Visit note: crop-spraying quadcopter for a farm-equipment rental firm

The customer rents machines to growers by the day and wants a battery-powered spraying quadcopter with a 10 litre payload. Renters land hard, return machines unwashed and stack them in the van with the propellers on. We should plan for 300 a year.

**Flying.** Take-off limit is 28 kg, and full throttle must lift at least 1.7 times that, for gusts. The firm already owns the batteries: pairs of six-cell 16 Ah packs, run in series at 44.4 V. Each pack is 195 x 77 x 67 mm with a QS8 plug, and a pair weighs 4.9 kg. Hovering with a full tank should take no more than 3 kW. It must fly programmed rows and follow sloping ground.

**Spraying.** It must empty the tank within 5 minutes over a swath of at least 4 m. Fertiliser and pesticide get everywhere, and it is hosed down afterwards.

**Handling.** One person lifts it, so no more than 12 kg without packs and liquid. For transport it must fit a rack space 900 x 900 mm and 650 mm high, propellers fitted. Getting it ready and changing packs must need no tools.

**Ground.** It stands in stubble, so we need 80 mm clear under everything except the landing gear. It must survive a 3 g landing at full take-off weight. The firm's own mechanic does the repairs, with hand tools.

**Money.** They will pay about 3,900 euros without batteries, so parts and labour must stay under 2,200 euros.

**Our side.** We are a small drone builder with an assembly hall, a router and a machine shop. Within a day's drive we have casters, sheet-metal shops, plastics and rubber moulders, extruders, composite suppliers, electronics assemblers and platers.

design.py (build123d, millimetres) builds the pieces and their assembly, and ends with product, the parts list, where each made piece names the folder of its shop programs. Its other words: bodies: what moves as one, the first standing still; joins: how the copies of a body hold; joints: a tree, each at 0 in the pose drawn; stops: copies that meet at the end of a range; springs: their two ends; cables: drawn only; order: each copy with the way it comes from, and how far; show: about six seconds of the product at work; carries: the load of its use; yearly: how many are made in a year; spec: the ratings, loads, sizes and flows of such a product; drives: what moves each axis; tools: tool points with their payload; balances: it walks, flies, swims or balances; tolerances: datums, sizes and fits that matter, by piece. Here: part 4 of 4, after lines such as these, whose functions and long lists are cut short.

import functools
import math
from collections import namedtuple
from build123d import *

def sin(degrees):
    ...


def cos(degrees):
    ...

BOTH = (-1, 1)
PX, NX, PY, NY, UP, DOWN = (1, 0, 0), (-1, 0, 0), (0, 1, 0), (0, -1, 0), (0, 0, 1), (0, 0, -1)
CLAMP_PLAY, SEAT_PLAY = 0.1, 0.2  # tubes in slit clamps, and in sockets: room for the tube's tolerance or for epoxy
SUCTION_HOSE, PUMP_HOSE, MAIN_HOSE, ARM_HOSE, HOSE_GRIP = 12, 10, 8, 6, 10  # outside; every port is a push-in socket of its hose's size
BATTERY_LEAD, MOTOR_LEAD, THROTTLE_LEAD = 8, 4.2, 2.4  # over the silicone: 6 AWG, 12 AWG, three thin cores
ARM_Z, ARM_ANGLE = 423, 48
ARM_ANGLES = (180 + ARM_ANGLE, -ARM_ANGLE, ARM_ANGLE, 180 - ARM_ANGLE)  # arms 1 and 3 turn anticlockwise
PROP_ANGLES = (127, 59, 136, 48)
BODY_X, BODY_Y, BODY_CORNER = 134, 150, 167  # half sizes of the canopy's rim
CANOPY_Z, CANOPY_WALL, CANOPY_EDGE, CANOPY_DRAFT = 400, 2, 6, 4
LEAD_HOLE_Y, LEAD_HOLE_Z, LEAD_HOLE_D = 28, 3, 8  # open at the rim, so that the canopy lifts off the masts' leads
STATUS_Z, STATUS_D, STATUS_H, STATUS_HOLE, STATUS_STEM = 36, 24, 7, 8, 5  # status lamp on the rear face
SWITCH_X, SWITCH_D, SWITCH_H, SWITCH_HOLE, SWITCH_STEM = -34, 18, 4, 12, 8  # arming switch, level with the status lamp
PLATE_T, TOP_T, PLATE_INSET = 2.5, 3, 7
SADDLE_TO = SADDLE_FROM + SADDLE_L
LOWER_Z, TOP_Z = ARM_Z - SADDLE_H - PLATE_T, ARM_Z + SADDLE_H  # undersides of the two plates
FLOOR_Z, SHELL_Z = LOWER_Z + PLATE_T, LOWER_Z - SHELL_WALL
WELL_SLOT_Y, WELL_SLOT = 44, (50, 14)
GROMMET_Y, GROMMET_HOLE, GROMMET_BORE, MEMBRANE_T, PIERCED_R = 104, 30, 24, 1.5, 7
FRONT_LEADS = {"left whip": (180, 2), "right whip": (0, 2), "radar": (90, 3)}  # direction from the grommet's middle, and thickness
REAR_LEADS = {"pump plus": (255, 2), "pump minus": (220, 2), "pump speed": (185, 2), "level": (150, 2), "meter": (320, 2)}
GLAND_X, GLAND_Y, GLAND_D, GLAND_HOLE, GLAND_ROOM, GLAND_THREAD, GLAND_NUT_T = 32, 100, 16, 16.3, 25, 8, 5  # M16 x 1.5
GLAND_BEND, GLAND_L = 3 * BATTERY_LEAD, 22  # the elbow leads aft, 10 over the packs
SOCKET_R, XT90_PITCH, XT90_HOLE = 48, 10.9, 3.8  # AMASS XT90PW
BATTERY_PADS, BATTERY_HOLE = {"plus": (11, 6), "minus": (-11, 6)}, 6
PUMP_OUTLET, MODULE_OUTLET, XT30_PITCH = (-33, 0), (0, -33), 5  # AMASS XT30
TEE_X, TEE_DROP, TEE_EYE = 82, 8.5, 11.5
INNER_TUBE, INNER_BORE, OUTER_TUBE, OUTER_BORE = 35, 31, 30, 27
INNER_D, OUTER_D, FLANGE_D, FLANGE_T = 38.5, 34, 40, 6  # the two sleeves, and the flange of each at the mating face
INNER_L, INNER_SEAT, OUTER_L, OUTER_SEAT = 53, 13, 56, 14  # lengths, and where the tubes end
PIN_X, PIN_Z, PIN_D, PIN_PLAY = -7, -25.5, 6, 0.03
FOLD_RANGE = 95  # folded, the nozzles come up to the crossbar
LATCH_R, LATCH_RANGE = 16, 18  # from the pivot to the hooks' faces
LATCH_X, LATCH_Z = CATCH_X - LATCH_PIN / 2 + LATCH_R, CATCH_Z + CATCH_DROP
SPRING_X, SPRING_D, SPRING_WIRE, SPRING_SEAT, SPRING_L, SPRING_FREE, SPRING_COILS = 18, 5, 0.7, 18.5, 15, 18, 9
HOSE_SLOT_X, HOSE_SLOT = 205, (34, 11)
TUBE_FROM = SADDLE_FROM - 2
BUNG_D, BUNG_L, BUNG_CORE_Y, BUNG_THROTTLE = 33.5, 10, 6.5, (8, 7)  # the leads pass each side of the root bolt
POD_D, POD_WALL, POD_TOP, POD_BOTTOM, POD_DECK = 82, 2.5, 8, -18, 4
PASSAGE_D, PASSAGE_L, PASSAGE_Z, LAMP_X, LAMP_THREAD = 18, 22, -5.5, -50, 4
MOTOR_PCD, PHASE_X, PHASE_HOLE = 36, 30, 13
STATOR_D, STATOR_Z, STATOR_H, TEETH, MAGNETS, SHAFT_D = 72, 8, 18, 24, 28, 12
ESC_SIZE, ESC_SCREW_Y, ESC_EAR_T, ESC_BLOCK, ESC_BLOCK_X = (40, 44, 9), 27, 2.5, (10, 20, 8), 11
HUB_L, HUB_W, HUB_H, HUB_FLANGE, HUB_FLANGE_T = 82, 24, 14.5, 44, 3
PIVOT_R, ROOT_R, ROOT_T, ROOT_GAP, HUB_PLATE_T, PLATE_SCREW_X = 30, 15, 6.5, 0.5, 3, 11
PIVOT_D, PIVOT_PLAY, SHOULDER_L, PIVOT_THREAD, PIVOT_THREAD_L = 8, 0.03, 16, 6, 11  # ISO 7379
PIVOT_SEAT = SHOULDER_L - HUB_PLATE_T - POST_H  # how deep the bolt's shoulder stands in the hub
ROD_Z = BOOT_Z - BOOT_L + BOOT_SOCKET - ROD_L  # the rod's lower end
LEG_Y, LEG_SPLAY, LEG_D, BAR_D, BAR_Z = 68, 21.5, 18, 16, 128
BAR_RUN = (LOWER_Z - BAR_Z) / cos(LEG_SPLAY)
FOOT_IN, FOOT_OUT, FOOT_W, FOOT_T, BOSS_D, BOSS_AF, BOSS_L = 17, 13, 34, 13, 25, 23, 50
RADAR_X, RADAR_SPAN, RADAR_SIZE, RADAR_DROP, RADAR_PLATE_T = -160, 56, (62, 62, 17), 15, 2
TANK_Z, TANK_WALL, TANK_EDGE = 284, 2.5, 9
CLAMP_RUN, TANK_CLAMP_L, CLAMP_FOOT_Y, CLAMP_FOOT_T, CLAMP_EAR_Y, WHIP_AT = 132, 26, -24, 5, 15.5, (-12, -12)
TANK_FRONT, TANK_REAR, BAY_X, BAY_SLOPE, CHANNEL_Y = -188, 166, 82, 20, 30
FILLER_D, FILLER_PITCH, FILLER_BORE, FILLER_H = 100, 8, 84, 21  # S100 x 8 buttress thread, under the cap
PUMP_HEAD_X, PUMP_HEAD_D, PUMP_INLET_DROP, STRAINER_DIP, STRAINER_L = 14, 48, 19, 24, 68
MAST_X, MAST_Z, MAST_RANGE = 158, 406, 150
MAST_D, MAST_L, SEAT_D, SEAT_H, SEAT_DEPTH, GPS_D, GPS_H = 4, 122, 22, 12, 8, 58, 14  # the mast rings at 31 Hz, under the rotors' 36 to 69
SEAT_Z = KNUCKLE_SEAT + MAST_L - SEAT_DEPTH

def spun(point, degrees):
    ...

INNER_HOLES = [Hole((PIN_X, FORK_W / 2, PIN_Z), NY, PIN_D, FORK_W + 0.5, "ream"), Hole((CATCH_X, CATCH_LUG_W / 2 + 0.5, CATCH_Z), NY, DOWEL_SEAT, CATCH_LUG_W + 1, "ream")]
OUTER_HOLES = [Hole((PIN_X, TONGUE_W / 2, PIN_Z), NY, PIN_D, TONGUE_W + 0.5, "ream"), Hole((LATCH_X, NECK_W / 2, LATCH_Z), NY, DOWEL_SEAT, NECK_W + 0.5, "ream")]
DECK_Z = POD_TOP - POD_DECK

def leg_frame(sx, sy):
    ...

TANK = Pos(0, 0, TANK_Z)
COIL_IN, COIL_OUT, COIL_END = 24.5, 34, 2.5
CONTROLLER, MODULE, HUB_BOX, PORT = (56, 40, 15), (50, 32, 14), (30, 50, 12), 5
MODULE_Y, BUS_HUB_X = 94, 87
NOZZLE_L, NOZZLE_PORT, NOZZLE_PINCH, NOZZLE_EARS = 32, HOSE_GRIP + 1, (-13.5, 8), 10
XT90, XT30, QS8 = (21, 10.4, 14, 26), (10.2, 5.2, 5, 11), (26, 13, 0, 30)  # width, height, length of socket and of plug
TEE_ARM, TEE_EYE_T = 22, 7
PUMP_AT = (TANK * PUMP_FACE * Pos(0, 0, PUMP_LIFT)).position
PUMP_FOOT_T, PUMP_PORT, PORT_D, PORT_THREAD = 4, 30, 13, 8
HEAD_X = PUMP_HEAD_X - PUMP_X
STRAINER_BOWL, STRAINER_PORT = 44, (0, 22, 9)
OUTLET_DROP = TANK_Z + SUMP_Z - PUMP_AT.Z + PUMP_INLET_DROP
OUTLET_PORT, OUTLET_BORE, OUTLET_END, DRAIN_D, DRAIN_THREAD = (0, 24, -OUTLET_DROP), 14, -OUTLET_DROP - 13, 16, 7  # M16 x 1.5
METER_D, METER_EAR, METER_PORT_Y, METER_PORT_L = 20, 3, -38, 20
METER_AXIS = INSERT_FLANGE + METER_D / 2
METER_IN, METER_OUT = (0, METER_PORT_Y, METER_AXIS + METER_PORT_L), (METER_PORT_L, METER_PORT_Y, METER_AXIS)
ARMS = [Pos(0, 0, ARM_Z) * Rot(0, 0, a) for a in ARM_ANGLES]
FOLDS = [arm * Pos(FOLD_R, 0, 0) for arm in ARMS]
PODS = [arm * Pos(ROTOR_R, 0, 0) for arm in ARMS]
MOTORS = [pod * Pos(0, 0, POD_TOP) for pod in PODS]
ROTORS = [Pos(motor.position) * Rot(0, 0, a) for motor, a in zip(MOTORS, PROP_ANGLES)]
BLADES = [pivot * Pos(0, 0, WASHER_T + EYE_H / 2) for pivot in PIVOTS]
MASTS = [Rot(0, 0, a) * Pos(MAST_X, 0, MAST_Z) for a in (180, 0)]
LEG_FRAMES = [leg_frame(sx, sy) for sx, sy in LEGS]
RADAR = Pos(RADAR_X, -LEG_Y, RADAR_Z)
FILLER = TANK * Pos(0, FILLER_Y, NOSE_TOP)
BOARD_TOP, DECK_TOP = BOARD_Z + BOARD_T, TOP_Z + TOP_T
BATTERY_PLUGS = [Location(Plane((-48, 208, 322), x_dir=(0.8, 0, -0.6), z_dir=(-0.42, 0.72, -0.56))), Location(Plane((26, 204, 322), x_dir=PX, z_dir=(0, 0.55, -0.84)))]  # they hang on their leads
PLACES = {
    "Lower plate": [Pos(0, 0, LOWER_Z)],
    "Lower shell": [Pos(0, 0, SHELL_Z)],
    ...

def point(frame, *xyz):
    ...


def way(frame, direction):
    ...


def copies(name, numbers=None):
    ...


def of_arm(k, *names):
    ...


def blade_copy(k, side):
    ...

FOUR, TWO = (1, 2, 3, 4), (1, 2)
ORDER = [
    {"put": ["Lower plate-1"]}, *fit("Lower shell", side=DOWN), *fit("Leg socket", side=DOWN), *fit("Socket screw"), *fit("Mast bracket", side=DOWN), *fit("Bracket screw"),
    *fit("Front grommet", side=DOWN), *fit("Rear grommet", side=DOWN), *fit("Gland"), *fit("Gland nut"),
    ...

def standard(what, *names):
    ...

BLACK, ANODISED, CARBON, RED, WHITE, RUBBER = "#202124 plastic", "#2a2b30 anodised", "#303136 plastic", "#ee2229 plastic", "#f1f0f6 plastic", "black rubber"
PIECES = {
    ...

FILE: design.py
    **standard("TAPPING 2.9x13", "Boot screw"), **standard("DIN6799 5", "Pin clip"), **standard("ISO2338 4x16", "Latch pin", "Catch pin"), **standard("DIN137 M8", "Blade spring"),
}

# ---- What moves
BODIES, JOINTS, STOPS = {"frame": []}, [], []
BLADE_RANGE = round(90 + math.degrees(math.asin((ROOT_R + ROOT_GAP) / (reach := math.hypot(ROOT_R + ROOT_GAP, HUB_W / 2))) - math.asin(ROOT_R / reach)), 1)
BLADES_IN = {}
for k, fold, rotor, arm_angle, prop_angle in zip(FOUR, FOLDS, ROTORS, ARM_ANGLES, PROP_ANGLES):
    square = (arm_angle - prop_angle) % 180 - 90  # the propeller is turned across its arm before that folds
    BODIES[f"arm {k}"] = of_arm(k, "Outer hinge", "Outer tube", "Outer screw", "Outer set screw", "Latch pin", "Latch spring", "Pod base", "Pinch screw", "Lock screw", "Lamp", "Speed controller", "Motor base",
                                "Motor stator", "Motor bearing", "Motor screw", "Pod cover", "Cover screw", "Rod boot", "Boot ring", "Boot screw", "Drop rod", "Nozzle body", "Nozzle screw", "Nozzle cap",
                                "Controller screw", "Pod bush", "Phase bush")
    BODIES[f"latch {k}"] = [f"Latch lever-{k}"]
    BODIES[f"rotor {k}"] = of_arm(k, "Motor bell", "Hub", "Hub screw", "Hub plate", "Plate screw", "Blade washer", "Blade spring", "Blade bolt")
    JOINTS += [
        {"name": f"fold {k}", "type": "hinge", "on": "frame", "moves": f"arm {k}", "at": point(fold, PIN_X, 0, PIN_Z), "axis": way(fold, PY), "range": [0, FOLD_RANGE],
         "after": {f"latch {k}": LATCH_RANGE, f"rotor {k}": square if k % 2 else -square}, "holds_by": [f"Latch lever-{k}", f"Catch pin-{k}"]},
        {"name": f"latch {k}", "type": "hinge", "on": f"arm {k}", "moves": f"latch {k}", "at": point(fold, LATCH_X, 0, LATCH_Z), "axis": way(fold, PY), "range": [0, LATCH_RANGE]},  # off its catch it drops 4 degrees more, onto the neck
        {"name": f"rotor {k}", "type": "hinge", "on": f"arm {k}", "moves": f"rotor {k}", "at": point(rotor, 0, 0, 0), "axis": UP if k % 2 else DOWN}]
    STOPS += [{"joint": f"fold {k}", "at": a, "between": [f"Outer hinge-{k}", f"{stop}-{k}"]} for a, stop in ((0, "Inner hinge"), (FOLD_RANGE, "Fold buffer"))]
    STOPS += [{"joint": f"latch {k}", "at": a, "between": [f"Latch lever-{k}", f"{stop}-{k}"]} for a, stop in ((0, "Catch pin"), (LATCH_RANGE, "Outer hinge"))]
    for side in TWO:
        n, name = 2 * k - 2 + side, f"blade {k}{'ab'[side - 1]}"
        BODIES[name] = [blade_copy(k, side), f"Blade bush-{n}"]
        BLADES_IN[name] = math.copysign(70, sin(arm_angle - prop_angle + 180 * side))
        JOINTS.append({"name": name, "type": "hinge", "on": f"rotor {k}", "moves": name, "at": point(BLADES[n - 1], 0, 0, 0), "axis": UP, "range": [-BLADE_RANGE, BLADE_RANGE],
                       "holds_by": [f"Blade washer-{2 * n}", blade_copy(k, side)]})
        STOPS += [{"joint": name, "at": s * BLADE_RANGE, "between": [blade_copy(k, side), f"Hub-{k}"]} for s in BOTH]
for k, mast in zip(TWO, MASTS):
    BODIES[f"mast {k}"] = [f"{name}-{k}" for name in ("Mast knuckle", "Mast", "Antenna seat", "Satellite antenna")]
    JOINTS.append({"name": f"mast {k}", "type": "hinge", "on": "frame", "moves": f"mast {k}", "at": point(mast, 0, 0, 0), "axis": way(mast, PY), "range": [0, MAST_RANGE],
                   "holds_by": [f"Mast washer-{k}", f"Mast knuckle-{k}"]})
    STOPS += [{"joint": f"mast {k}", "at": a, "between": [f"Mast knuckle-{k}", f"Mast bracket-{k}"]} for a in (0, MAST_RANGE)]
BODIES["cap"] = ["Cap-1", "Cap gasket-1", "Vent valve-1"]
JOINTS.append({"name": "cap", "type": "screw", "on": "frame", "moves": "cap", "at": point(FILLER, 0, 0, 0), "axis": UP, "pitch": FILLER_PITCH, "range": [0, 810], "comes_out": True})

JOINS = [
    # An arm's tubes are clocked by their set and lock screws, and clamped on a jig that holds the root bolt's hole plumb and the hinge pin and the pod's deck level.
    *[[f"{a}-{k}", f"{b}-{k}", how] for k in FOUR for a, b, how in (
        ("Inner hinge", "Inner tube", "clamp"), ("Outer hinge", "Outer tube", "clamp"), ("Pod base", "Outer tube", "clamp"), ("Latch pin", "Outer hinge", "press"), ("Catch pin", "Inner hinge", "press"),
        ("Arm seal", "Inner tube", "press"),
        ("Lamp", "Pod base", "glue"), ("Drop rod", "Rod boot", "glue"), ("Nozzle body", "Drop rod", "clamp"), ("Pod bush", "Pod base", "press"), ("Phase bush", "Pod base", "press"),  # the lamp's glue seals its thread
        ("Tube bung", "Inner tube", "press"), ("Fold buffer", "Inner hinge", "glue"))],
    *[[blade_copy(k, side), f"Blade bush-{2 * k - 2 + side}", "overmould"] for k in FOUR for side in TWO],
    *[[copy, "Canopy-1", "glue"] for copy in (*copies("Canopy post"), "Status lamp-1", "Arming switch-1")],
    *[[f"{a}-{k}", f"{b}-{k}", how] for k in TWO for a, b, how in (
        ("Mast", "Mast knuckle", "glue"), ("Antenna seat", "Mast", "glue"), ("Satellite antenna", "Antenna seat", "glue"), ("Whip antenna", "Tank clamp", "press"))],
    *[[f"Tank clamp-{k}", leg, "clamp"] for k, leg in zip(FOUR, copies("Front leg") + copies("Rear leg"))],
    *[[f"Skid sleeve-{k}", f"Skid-{(k + 1) // 2}", "press"] for k in FOUR],
    *[[copy, "Crossbar-1", "clamp"] for copy in copies("Radar clamp")],
    *[[copy, "Distribution board-1", "solder"] for copy in copies("Arm socket") + copies("Small socket")],
    *[[copy, "Top plate-1", "press"] for copy in copies("Well nut")],
    *[[copy, "Top plate-1", "glue"] for copy in ("Power module-1", "Receiver-1", "Bus hub-1")], ["Flight controller-1", "Well cover-1", "glue"],  # these and the antennas stick on foam tape
    *[[copy, "Tank-1", "weld"] for copy in (*copies("Tank insert"), "Filler neck-1", "Outlet-1", "Level boss-1")],  # spin-welded: the two-piece mould carries no inserts and releases no thread
]


# ---- Cables and hoses
def cable(d, finish, *spots):
    """spots: (body, point), or (body, point, direction); a direction that is left out follows the neighbours."""
    points = [Vector(*spot[1]) for spot in spots]
    rows = []
    for i, (body, _, *given) in enumerate(spots):
        ahead = (points[min(i + 1, len(points) - 1)] - points[i]).normalized() if i < len(points) - 1 else Vector()
        behind = (points[i] - points[i - 1]).normalized() if i else Vector()
        rows.append([body, [round(v, 2) for v in points[i]], [round(v, 3) for v in (Vector(*given[0]) if given else ahead + behind).normalized()]])
    return {"d": d, "finish": finish, "through": rows}


def pair(d, aside, *spots):
    """A red and a black core side by side."""
    return [cable(d, colour, *[(body, tuple(Vector(*at) + Vector(aside) * s * d / 2), *more) for body, at, *more in spots]) for s, colour in zip(BOTH, (RED_WIRE, BLACK_WIRE))]


def fixed(*points):
    """Spots on the frame: (x, y, z) or (x, y, z, direction)."""
    return [("frame", p[:3], *p[3:]) for p in points]


def local(body, frame, *points):
    return [(body, point(frame, *p[:3]), *[way(frame, d) for d in p[3:]]) for p in points]


def shifted(spots, by):
    return [(body, tuple(Vector(*at) + Vector(by)), *more) for body, at, *more in spots]


def tie(leg, run, round_r, at, lead_r):
    """A cable tie round a leg and the leads that lie at (x, y) beside it."""
    spots, start = [], math.degrees(math.atan2(at[1], at[0])) + 180
    for a in range(0, 361, 30):
        out = Vector(spun((1, 0), start + a))
        on = max((out * (round_r + TIE_D), Vector(at) + out * (lead_r + TIE_D)), key=out.dot)
        spots.append((on.X, on.Y, -run, (-out.Y, out.X, 0)))
    return cable(TIE_D, BLACK_WIRE, *local("frame", leg, *spots))


COIL_FROM, COIL_LEAD, COIL_TURNS, LOOM_D, LOOM_FROM = 50, 62, 3, 13, -50
TIE_D, TIE_RUN = 1.2, 75


def through_arm(k, d, in_loom, phase, in_pod):
    """The way through the fold, in a braided sleeve, and on into the pod. In the outer tube the hose is a heat-set coil with the cores wound into it:
    it can give 60 mm, the fold takes 42, and it draws the sleeve back in as the arm is raised."""
    r, last, coil = (OUTER_BORE - d) / 2 - 0.2, 4 * COIL_TURNS, []
    for n in range(last + 1):
        wound, end = min(1, 0.8 * n, 0.8 * (last - n)), Vector(in_loom if n < last / 2 else in_pod)
        at = Vector(spun((r, 0), phase + 90 * n)) * wound + end * (1 - wound)
        coil.append((COIL_FROM + COIL_LEAD * n / 4, at.X, at.Y, (COIL_LEAD, *spun((0, 2 * math.pi * r * wound), phase + 90 * n))))
    return (local("frame", FOLDS[k - 1], (LOOM_FROM, *in_loom, PX), (-12, *in_loom, PX)) + local(f"arm {k}", FOLDS[k - 1], (12, *in_loom, PX), *coil)
            + local(f"arm {k}", PODS[k - 1], (-35, *in_pod, PX)))


def through_belly(lead):
    """Down through that lead's hole in its grommet."""
    s, leads = (-1, FRONT_LEADS) if lead in FRONT_LEADS else (1, REAR_LEADS)
    x, y = spun((PIERCED_R, 0), leads[lead][0])
    return fixed((x, s * GROMMET_Y + y, FLOOR_Z + 3, DOWN), (x, s * GROMMET_Y + y, SHELL_Z - 1, DOWN))


def round_bay(s):
    """Out under the belly, down past the tie on a rear leg and aft over the tank's shoulder: clear of the packs' way, which is 160 wide and 73 high over the tray."""
    beside_leg = -(LEG_D + MAIN_HOSE) / 2 - 0.3
    return (fixed((s * 44, 52, UNDER_Z - 7, (s, 0, -0.2)), (s * 82, 46, UNDER_Z - 16), (s * 116, 48, 352)) + local("frame", leg_frame(s, 1), (beside_leg, 0, -TIE_RUN, (0, s, -0.9)))
            + fixed((s * 128, 120, TANK_Z + 25), (s * 110, 164, TANK_Z + 14)))


RED_WIRE, BLACK_WIRE, GREY_WIRE, CLEAR_HOSE = "#d3222a plastic", RUBBER, "#b9bcc2 plastic", "#d9dde0 plastic"
ESC_X, ESC_Z = ESC_SIZE[0] / 2, DECK_Z - ESC_SIZE[2] / 2
PHASE_START, PHASE_Z = ESC_BLOCK_X + ESC_BLOCK[0] / 2, DECK_Z - ESC_SIZE[2] - ESC_BLOCK[2] / 2 - 0.5
PORT_Z, COVER_Z, UNDER_Z = DECK_TOP + PLATE_T + CONTROLLER[2] / 2, DECK_TOP + PLATE_T / 2, SHELL_Z - TEE_DROP
MODULE_Z, HUB_Z = DECK_TOP + MODULE[2] / 2, DECK_TOP + HUB_BOX[2] / 2
CONTROLLER_Y, MODULE_PORT, HUB_Y = CONTROLLER[1] / 2 + PORT, MODULE_Y - MODULE[1] / 2 - PORT, HUB_BOX[1] / 2 + PORT
CABLES = []
for k, arm, fold, pod in zip(FOUR, ARMS, FOLDS, PODS):
    sx, sy = (round(math.copysign(1, v)) for v in way(arm, PX)[:2])
    for s, colour in zip(BOTH, (RED_WIRE, BLACK_WIRE)):
        plug_end = (SOCKET_R + XT90[2] + XT90[3], s * XT90_PITCH / 2, BOARD_TOP + XT90[1] / 2 - ARM_Z, PX)
        CABLES.append(cable(MOTOR_LEAD, colour, *local("frame", arm, plug_end, *[(x, s * BUNG_CORE_Y, 0, PX) for x in (TUBE_FROM - 1, SADDLE_TO)], (HOSE_SLOT_X, s * BUNG_CORE_Y, 2, PX)),
                            *through_arm(k, MOTOR_LEAD, (s * 3.2, 1.4), 90 - 90 * s, (s * 4.3, -1.7)), *local(f"arm {k}", pod, (-ESC_X, s * 6, ESC_Z, PX))))
    CABLES.append(cable(THROTTLE_LEAD, GREY_WIRE, *fixed((sx * 18, sy * CONTROLLER_Y, PORT_Z, (0, sy, 0)), (sx * 18, sy * (WELL_SLOT_Y - 2), COVER_Z + PLATE_T, DOWN), (sx * 32, sy * 50, TOP_Z - 10)),
                        *local("frame", arm, *[(x, *BUNG_THROTTLE, PX) for x in (TUBE_FROM - 1, SADDLE_TO)]), *through_arm(k, THROTTLE_LEAD, (0, 2.8), 90, (0, 1)), *local(f"arm {k}", pod, (-ESC_X, 0, ESC_Z + 2, PX))))
    CABLES += [cable(MOTOR_LEAD, BLACK_WIRE, *local(f"arm {k}", pod, (PHASE_START, 2.2 * y, PHASE_Z, PX), (PHASE_X + x, y, DECK_Z - 1, UP), (PHASE_X + x, y, POD_TOP + STATOR_Z - COIL_END, UP)))
               for x, y in (spun((2.5, 0), a) for a in (0, 120, 240))]
    CABLES.append(cable(1.4, GREY_WIRE, *local(f"arm {k}", pod, (LAMP_X, 0, POD_BOTTOM + 4, (1, 0.6, 0.8)), (-42, 5, -10, PX), (-34, 6, -9), (-ESC_X, 14, ESC_Z, PX))))
    CABLES.append(cable(ARM_HOSE, CLEAR_HOSE, *fixed((sx * TEE_X, sy * TEE_ARM, UNDER_Z, (0, sy, 0)), (sx * (TEE_X - 2), sy * 75, UNDER_Z - 5, (0, sy, 0))),
                        *local("frame", arm, (HOSE_SLOT_X - 38, 0, -41, PX), (HOSE_SLOT_X, 0, -16, (1, 0, 1))), *through_arm(k, ARM_HOSE, (0, -2.8), 270, (0, -8.8))[:-1],
                        *local(f"arm {k}", pod, (-22, 0, -9.5, PX), (0, 0, -32, DOWN), (0, 0, ROD_Z + NOZZLE_PORT, DOWN))))
    CABLES.append(cable(LOOM_D, "#18181a plastic", *local("frame", fold, (LOOM_FROM, 0, 0, PX), (-12, 0, 0, PX)), *local(f"arm {k}", fold, (12, 0, 0, PX), (COIL_FROM, 0, 0, PX))))
for s in BOTH:
    CABLES.append(cable(MAIN_HOSE, CLEAR_HOSE, *fixed((s * TEE_ARM, 0, UNDER_Z, (s, 0, 0)), (s * (TEE_X - TEE_ARM), 0, UNDER_Z, (s, 0, 0)))))
METER = PLACES["Flow meter"][0]
CABLES += [
    cable(SUCTION_HOSE, RUBBER, *local("frame", PLACES["Outlet"][0], (*OUTLET_PORT, PY)), *local("frame", Pos(PUMP_AT), (HEAD_X, -PUMP_PORT - 4, -PUMP_INLET_DROP, PY))),
    cable(PUMP_HOSE, RUBBER, *local("frame", PLACES["Strainer cap"][0], (*STRAINER_PORT, PY)), *fixed((36, 246, 200), (50, 242, 252)), *local("frame", METER, (*METER_IN, DOWN))),
    cable(MAIN_HOSE, RUBBER, *fixed((0, TEE_ARM, UNDER_Z, PY)), *round_bay(1), *local("frame", METER, (*METER_OUT, NX))),
]
for (name, (x, y)), plug, s in zip(BATTERY_PADS.items(), BATTERY_PLUGS[::-1], (1, -1)):
    gland, middle = s * GLAND_X, (x + s * GLAND_X) / 2
    over = [(middle - s * 6, y + GLAND_BEND, BOARD_TOP + GLAND_BEND, (s * 0.3, 1, 0)), (middle + s * 6, GLAND_Y - GLAND_BEND, BOARD_TOP + GLAND_BEND, (s * 0.3, 1, 0))]
    elbow = [(gland, GLAND_Y + GLAND_BEND * (1 - cos(a)), LOWER_Z - GLAND_BEND * sin(a), (0, sin(a), -cos(a))) for a in (0, 45, 90)]
    CABLES.append(cable(BATTERY_LEAD, RED_WIRE if name == "plus" else BLACK_WIRE, *fixed((x, y, BOARD_TOP, UP), *over, (gland, GLAND_Y, LOWER_Z + GLAND_THREAD + 2, DOWN), *elbow,
                                                                                        (gland, GLAND_Y + GLAND_BEND + GLAND_L, LOWER_Z - GLAND_BEND, PY)), *local("frame", plug, (s * QS8[0] / 4, 0, 0, UP))))
CABLES.append(cable(BATTERY_LEAD, RED_WIRE, *local("frame", BATTERY_PLUGS[0], (QS8[0] / 4, 0, 0, DOWN)), *fixed((-30, 182, 344), (-4, 168, 366, PX)), *local("frame", BATTERY_PLUGS[1], (-QS8[0] / 4, 0, 0, UP))))
SMALL_TOP = BOARD_TOP + XT30[2] + XT30[3]


def to_left(lead, x, z):
    """One of the four leads that go down behind the tank's left corner, at that place in their bundle."""
    return through_belly(lead) + shifted(fixed((-14, 80, UNDER_Z - 1)) + round_bay(-1) + fixed((-104, TANK_REAR + 8, TANK_Z - 22, DOWN), (-100, TANK_REAR + 2, 205)), (x, z, z))


for s, colour, lead in ((1, RED_WIRE, "pump plus"), (-1, BLACK_WIRE, "pump minus")):
    CABLES.append(cable(2, colour, *fixed((MODULE_OUTLET[0] + s * XT30_PITCH / 2, MODULE_OUTLET[1], SMALL_TOP, UP), (s * 2, -WELL_SLOT_Y, COVER_Z + PLATE_T, UP), (s * 2, -56, MODULE_Z + 5, NY), (s * 2, -MODULE_PORT, MODULE_Z, NY))))
    CABLES.append(cable(2, colour, *fixed((PUMP_OUTLET[0], PUMP_OUTLET[1] + s * XT30_PITCH / 2, SMALL_TOP, UP), (-30 + s, 24, TOP_Z - 4), (-6 + s, 76, ARM_Z)), *to_left(lead, -1.1, s * 0.8),
                        *local("frame", Pos(PUMP_AT), (-98, 14, 12 + s), (-72, 0, s * 3, PX))))
CABLES += [
    *pair(1.6, PX, *fixed((-12, -MODULE_PORT, MODULE_Z, PY), (-10, -48, PORT_Z + 3, PY), (-9, -CONTROLLER_Y, PORT_Z, PY))),
    *pair(1.6, PX, *fixed((0, MODULE_PORT, MODULE_Z, NY), (0, 48, PORT_Z + 3, NY), (0, CONTROLLER_Y, PORT_Z, NY))),
    *pair(1.6, PY, *fixed((CONTROLLER[0] / 2 + PORT, 0, PORT_Z, PX), (BUS_HUB_X - HUB_BOX[0] / 2 - PORT, 0, HUB_Z + 1, PX))),
    *pair(1.6, UP, *fixed((14, -MODULE_PORT, MODULE_Z, PY), (34, -62, MODULE_Z + 2, PX), (78, -58, MODULE_Z + 1), (BUS_HUB_X + 7, -HUB_Y, HUB_Z, PY))),
    *pair(1.6, PX, *fixed((22, CONTROLLER_Y, PORT_Z, PY), (32, 66, PORT_Z, PY), (32, 112, MODULE_Z, PY), (10, 128, TOP_Z - 2)), *local("frame", PLACES["Status lamp"][0], (0, 0, -STATUS_STEM, UP))),
    *pair(1.6, PX, *fixed((-22, CONTROLLER_Y, PORT_Z, PY), (-32, 66, PORT_Z, PY), (-32, 112, MODULE_Z, PY)), *local("frame", PLACES["Arming switch"][0], (0, 0, -SWITCH_STEM, UP))),
]
for x, tail in ((-9, to_left("pump speed", 1.1, 0.8) + local("frame", Pos(PUMP_AT), (-96, 18, 4), (-72, 8, 0, PX))),
                (-5, to_left("level", 1.1, -0.8) + fixed((-112, 110, 150)) + local("frame", PLACES["Level switch"][0], (-40, 16, -12), (-4, 0, -7, PX))),
                (7, through_belly("meter") + shifted(fixed((20, 80, UNDER_Z + 3)) + round_bay(1), (-4, 2, -4)) + local("frame", METER, (34, -26, METER_AXIS), (METER_D / 2, -20, METER_AXIS, NX)))):
    CABLES.append(cable(2, BLACK_WIRE, *fixed((x, CONTROLLER_Y, PORT_Z, PY), (x, WELL_SLOT_Y, COVER_Z + PLATE_T, DOWN), (x, 72, TOP_Z - 10, PY)), *tail))
for s, leg, whip, mast, k, lead in zip(BOTH, LEG_FRAMES, PLACES["Whip antenna"], MASTS, TWO, FRONT_LEADS):
    CABLES.append(cable(2, BLACK_WIRE, *fixed((s * 14, MODULE_PORT, MODULE_Z, NY), (s * 12, WELL_SLOT_Y + 2, COVER_Z + PLATE_T, DOWN), (s * 10, 20, TOP_Z - 4, NY), (s * 8, -76, TOP_Z - 10, NY)), *through_belly(lead),
                        *fixed((s * 24, -GROMMET_Y, UNDER_Z + 1, (s, 0, 0)), (s * 96, -92, UNDER_Z + 1)), *local("frame", leg, (-10, s * -11, 4 - BOSS_L, DOWN)), *local("frame", whip, (0, 0, TANK_CLAMP_L + 4, DOWN))))
    port = fixed((s * (CONTROLLER[0] / 2 + PORT), 8, PORT_Z, (s, 0, 0)), (s * 72, 37, PORT_Z - 1, (s, 0, 0)), (s * 102, 36, PORT_Z - 1, (s, 0, 0)), (s * 116, 30, ARM_Z + 4, DOWN))
    CABLES.extend(pair(1.8, (0.6, 0.6, 0.5), *port, *fixed((s * (BODY_X - 3), LEAD_HOLE_Y, CANOPY_Z + LEAD_HOLE_Z + 1, (s, 0, 0)), (s * (MAST_X - 4), 24, MAST_Z + 16)),
                        *local(f"mast {k}", mast, (7, s * 6, 44), (7, -s * 6, 58), (-7, -s * 9, 78), (1, -s * 8, 104), (0, -s * 34, SEAT_Z + 4), (0, -s * GPS_D / 2, SEAT_Z + SEAT_H + 6, (0, s, 0)))))
    CABLES += [tie(leg, BOSS_L - 4, BOSS_D / 2, (-8.5, s * -12), 3), tie(leg_frame(s, 1), TIE_RUN, LEG_D / 2, (-14.5, 0), 6)]
CABLES.append(cable(3, BLACK_WIRE, *fixed((BUS_HUB_X, -HUB_Y, HUB_Z, NY), (60, -52, PORT_Z + 2, NX), (10, -WELL_SLOT_Y, COVER_Z + PLATE_T, DOWN), (2, -72, ARM_Z + 6)), *through_belly("radar"),
                    *fixed((-22, -96, UNDER_Z - 2, NX), (-94, -88, UNDER_Z - 3)),
                    *local("frame", LEG_FRAMES[0], (-7, 13.5, 4 - BOSS_L, DOWN), (-1, 15, -CLAMP_RUN + 20, DOWN), (-1, 15, -CLAMP_RUN - 20, DOWN), (-8, 8, -CLAMP_RUN - 80), (-12, 4, 50 - BAR_RUN)),
                    *local("frame", RADAR, (-44, -17, 16), (-42, -12, -6), (-RADAR_SIZE[0] / 2, -10, -9, PX))))
CABLES.append(tie(LEG_FRAMES[0], CLAMP_RUN + 80, LEG_D / 2, (-8, 8), 1.5))

ALL_FOLDS = [f"fold {k}" for k in FOUR]
ALL_LATCHES = [f"latch {k}" for k in FOUR]
ALL_ROTORS = [f"rotor {k}" for k in FOUR]

product = {
    "name": "10-litre folding spray quadcopter",
    "yearly": 300,
    "pieces": PIECES,
    "bodies": BODIES,
    "joins": JOINS,
    # The blade bolts' bores in hub and plate are each bored in one set-up, so that both shoulders go through both pieces.
    "tolerances": {
        **{name: {"general": "ISO 2768-mK", "datums": [[0, HUB_W / 3, 0], *[[s * PIVOT_R, 0, z] for s in BOTH]],
                  "features": [{"at": [s * PIVOT_R, 0, z], "d": PIVOT_D, "size": "H7", "position": 0.02} for s in BOTH]}
           for name, z in (("Hub", HUB_H - PIVOT_SEAT / 2), ("Hub plate", HUB_PLATE_T / 2))},
        **{name: {"general": "ISO 2768-mK", "datums": [[0, 0, FLANGE_D / 2], [x, 0, (tube_d + CLAMP_PLAY) / 2]],  # the pins' holes are placed from the mating face
                  "features": [{"at": [hole.at[0], hole.at[1] - 1, hole.at[2]], "d": hole.d, "position": 0.1} for hole in holes]}
           for name, x, tube_d, holes in (("Inner hinge", -2 * INNER_SEAT, INNER_TUBE, INNER_HOLES), ("Outer hinge", 2 * OUTER_SEAT, OUTER_TUBE, OUTER_HOLES))}},
    "joints": JOINTS,
    "stops": STOPS,
    "springs": [{"copy": f"Latch spring-{k}", "from": [f"arm {k}", point(fold, SPRING_X, 0, SPRING_SEAT)], "to": [f"latch {k}", point(fold, SPRING_X, 0, SPRING_SEAT + SPRING_L)]} for k, fold in zip(FOUR, FOLDS)],
    "drives": [{"joint": f"rotor {k}", "by": [f"Motor stator-{k}", f"Motor bell-{k}"], "rated": 2.5, "peak": 6, "speed": 24000, "brake": False} for k in FOUR],
    "tools": [{"on": "Tank-1", "at": point(TANK, 0, 0, -50), "payload_kg": 10}],
    "balances": True,
    # Rails. The two 6S 16 Ah packs are the pilot's and are not fitted; they plug into the two QS8s (150 A, 300 A peak), which a link puts in series.
    #   44.4 V (50.4 full), 74 A in hover, 190 A at full throttle, 254 A at the motors' peak: 6 AWG leads through two glands to the distribution board, which is laid out for that peak.
    #     Rotors 1 to 4: an 80 A fuse, an XT90 and a 12 AWG pair each to the 80 A controller in the pod; three 12 AWG phase leads to the motor.
    #       Hover at 28 kg takes 2950 rpm, 2.2 N m and 18 A; full throttle gives 4140 rpm and 135 N for 4.3 N m and 47 A; the peak is 63 A.
    #     Pump: 5 A fuse, XT30, 1.4 A.  Power module: 3 A fuse, XT30, 0.5 A.
    #   5 V, 3 A from the power module: flight controller, and through it the receiver, both satellite antennas, status lamp, arming switch, flow meter and level switch.
    #   12 V, 2 A from the power module to the bus hub, and from there to the radar.  Each lamp is fed by its pod's controller.
    # Signals: a throttle lead from the flight controller to each pod, and one to the pump; a coaxial lead from the receiver to each whip.
    # There are no brakes, encoders or stop button: the radio disarms the motors, and pulling a QS8 isolates them.
    # At power-up and after each disarming the flight controller blocks the throttle leads until the arming switch has been pressed and 40 s have run out.
    "cables": CABLES,
    "order": ORDER,
    "show": [
        {"move": {**BLADES_IN, **{name: LATCH_RANGE for name in ALL_LATCHES}}, "seconds": 0.6},
        {"move": {**{name: FOLD_RANGE for name in ALL_FOLDS}, "mast 1": MAST_RANGE, "mast 2": MAST_RANGE}, "seconds": 1.2},
        {"move": {**{name: 0 for name in ALL_FOLDS}, "mast 1": 0, "mast 2": 0}, "seconds": 1.2},
        {"move": {name: 0 for name in [*ALL_LATCHES, *BLADES_IN]}, "seconds": 0.6},
        {"light": True, "seconds": 0.3},
        {"move": {name: 2160 for name in ALL_ROTORS}, "seconds": 3, "steady": True},
    ],
    "carries": [{"on": ["Tank-1"], "newtons": 100}, {"on": ["Battery tray-1"], "newtons": 48}],
    "spec": {"grams": 9800, "size": [None, None, 550], "volts": 44.4, "watts": 3000,
             "loads": [{"on": "Pod base-1", "newtons": 135, "way": UP, "at": point(MOTORS[0], 0, 0, 0)}],  # full thrust, for seconds
             # Only the tank's flow; it goes on by pump, strainer, meter and tees to four nozzles, 2.4 L/min at 3 bar
             "flows": [{"of": "water", "bar": 0.1, "in": point(FILLER, 0, 0, 0), "out": point(PLACES["Outlet"][0], 0, OUTLET_PORT[1] - 2, -OUTLET_DROP), "bore": 7}]},
}
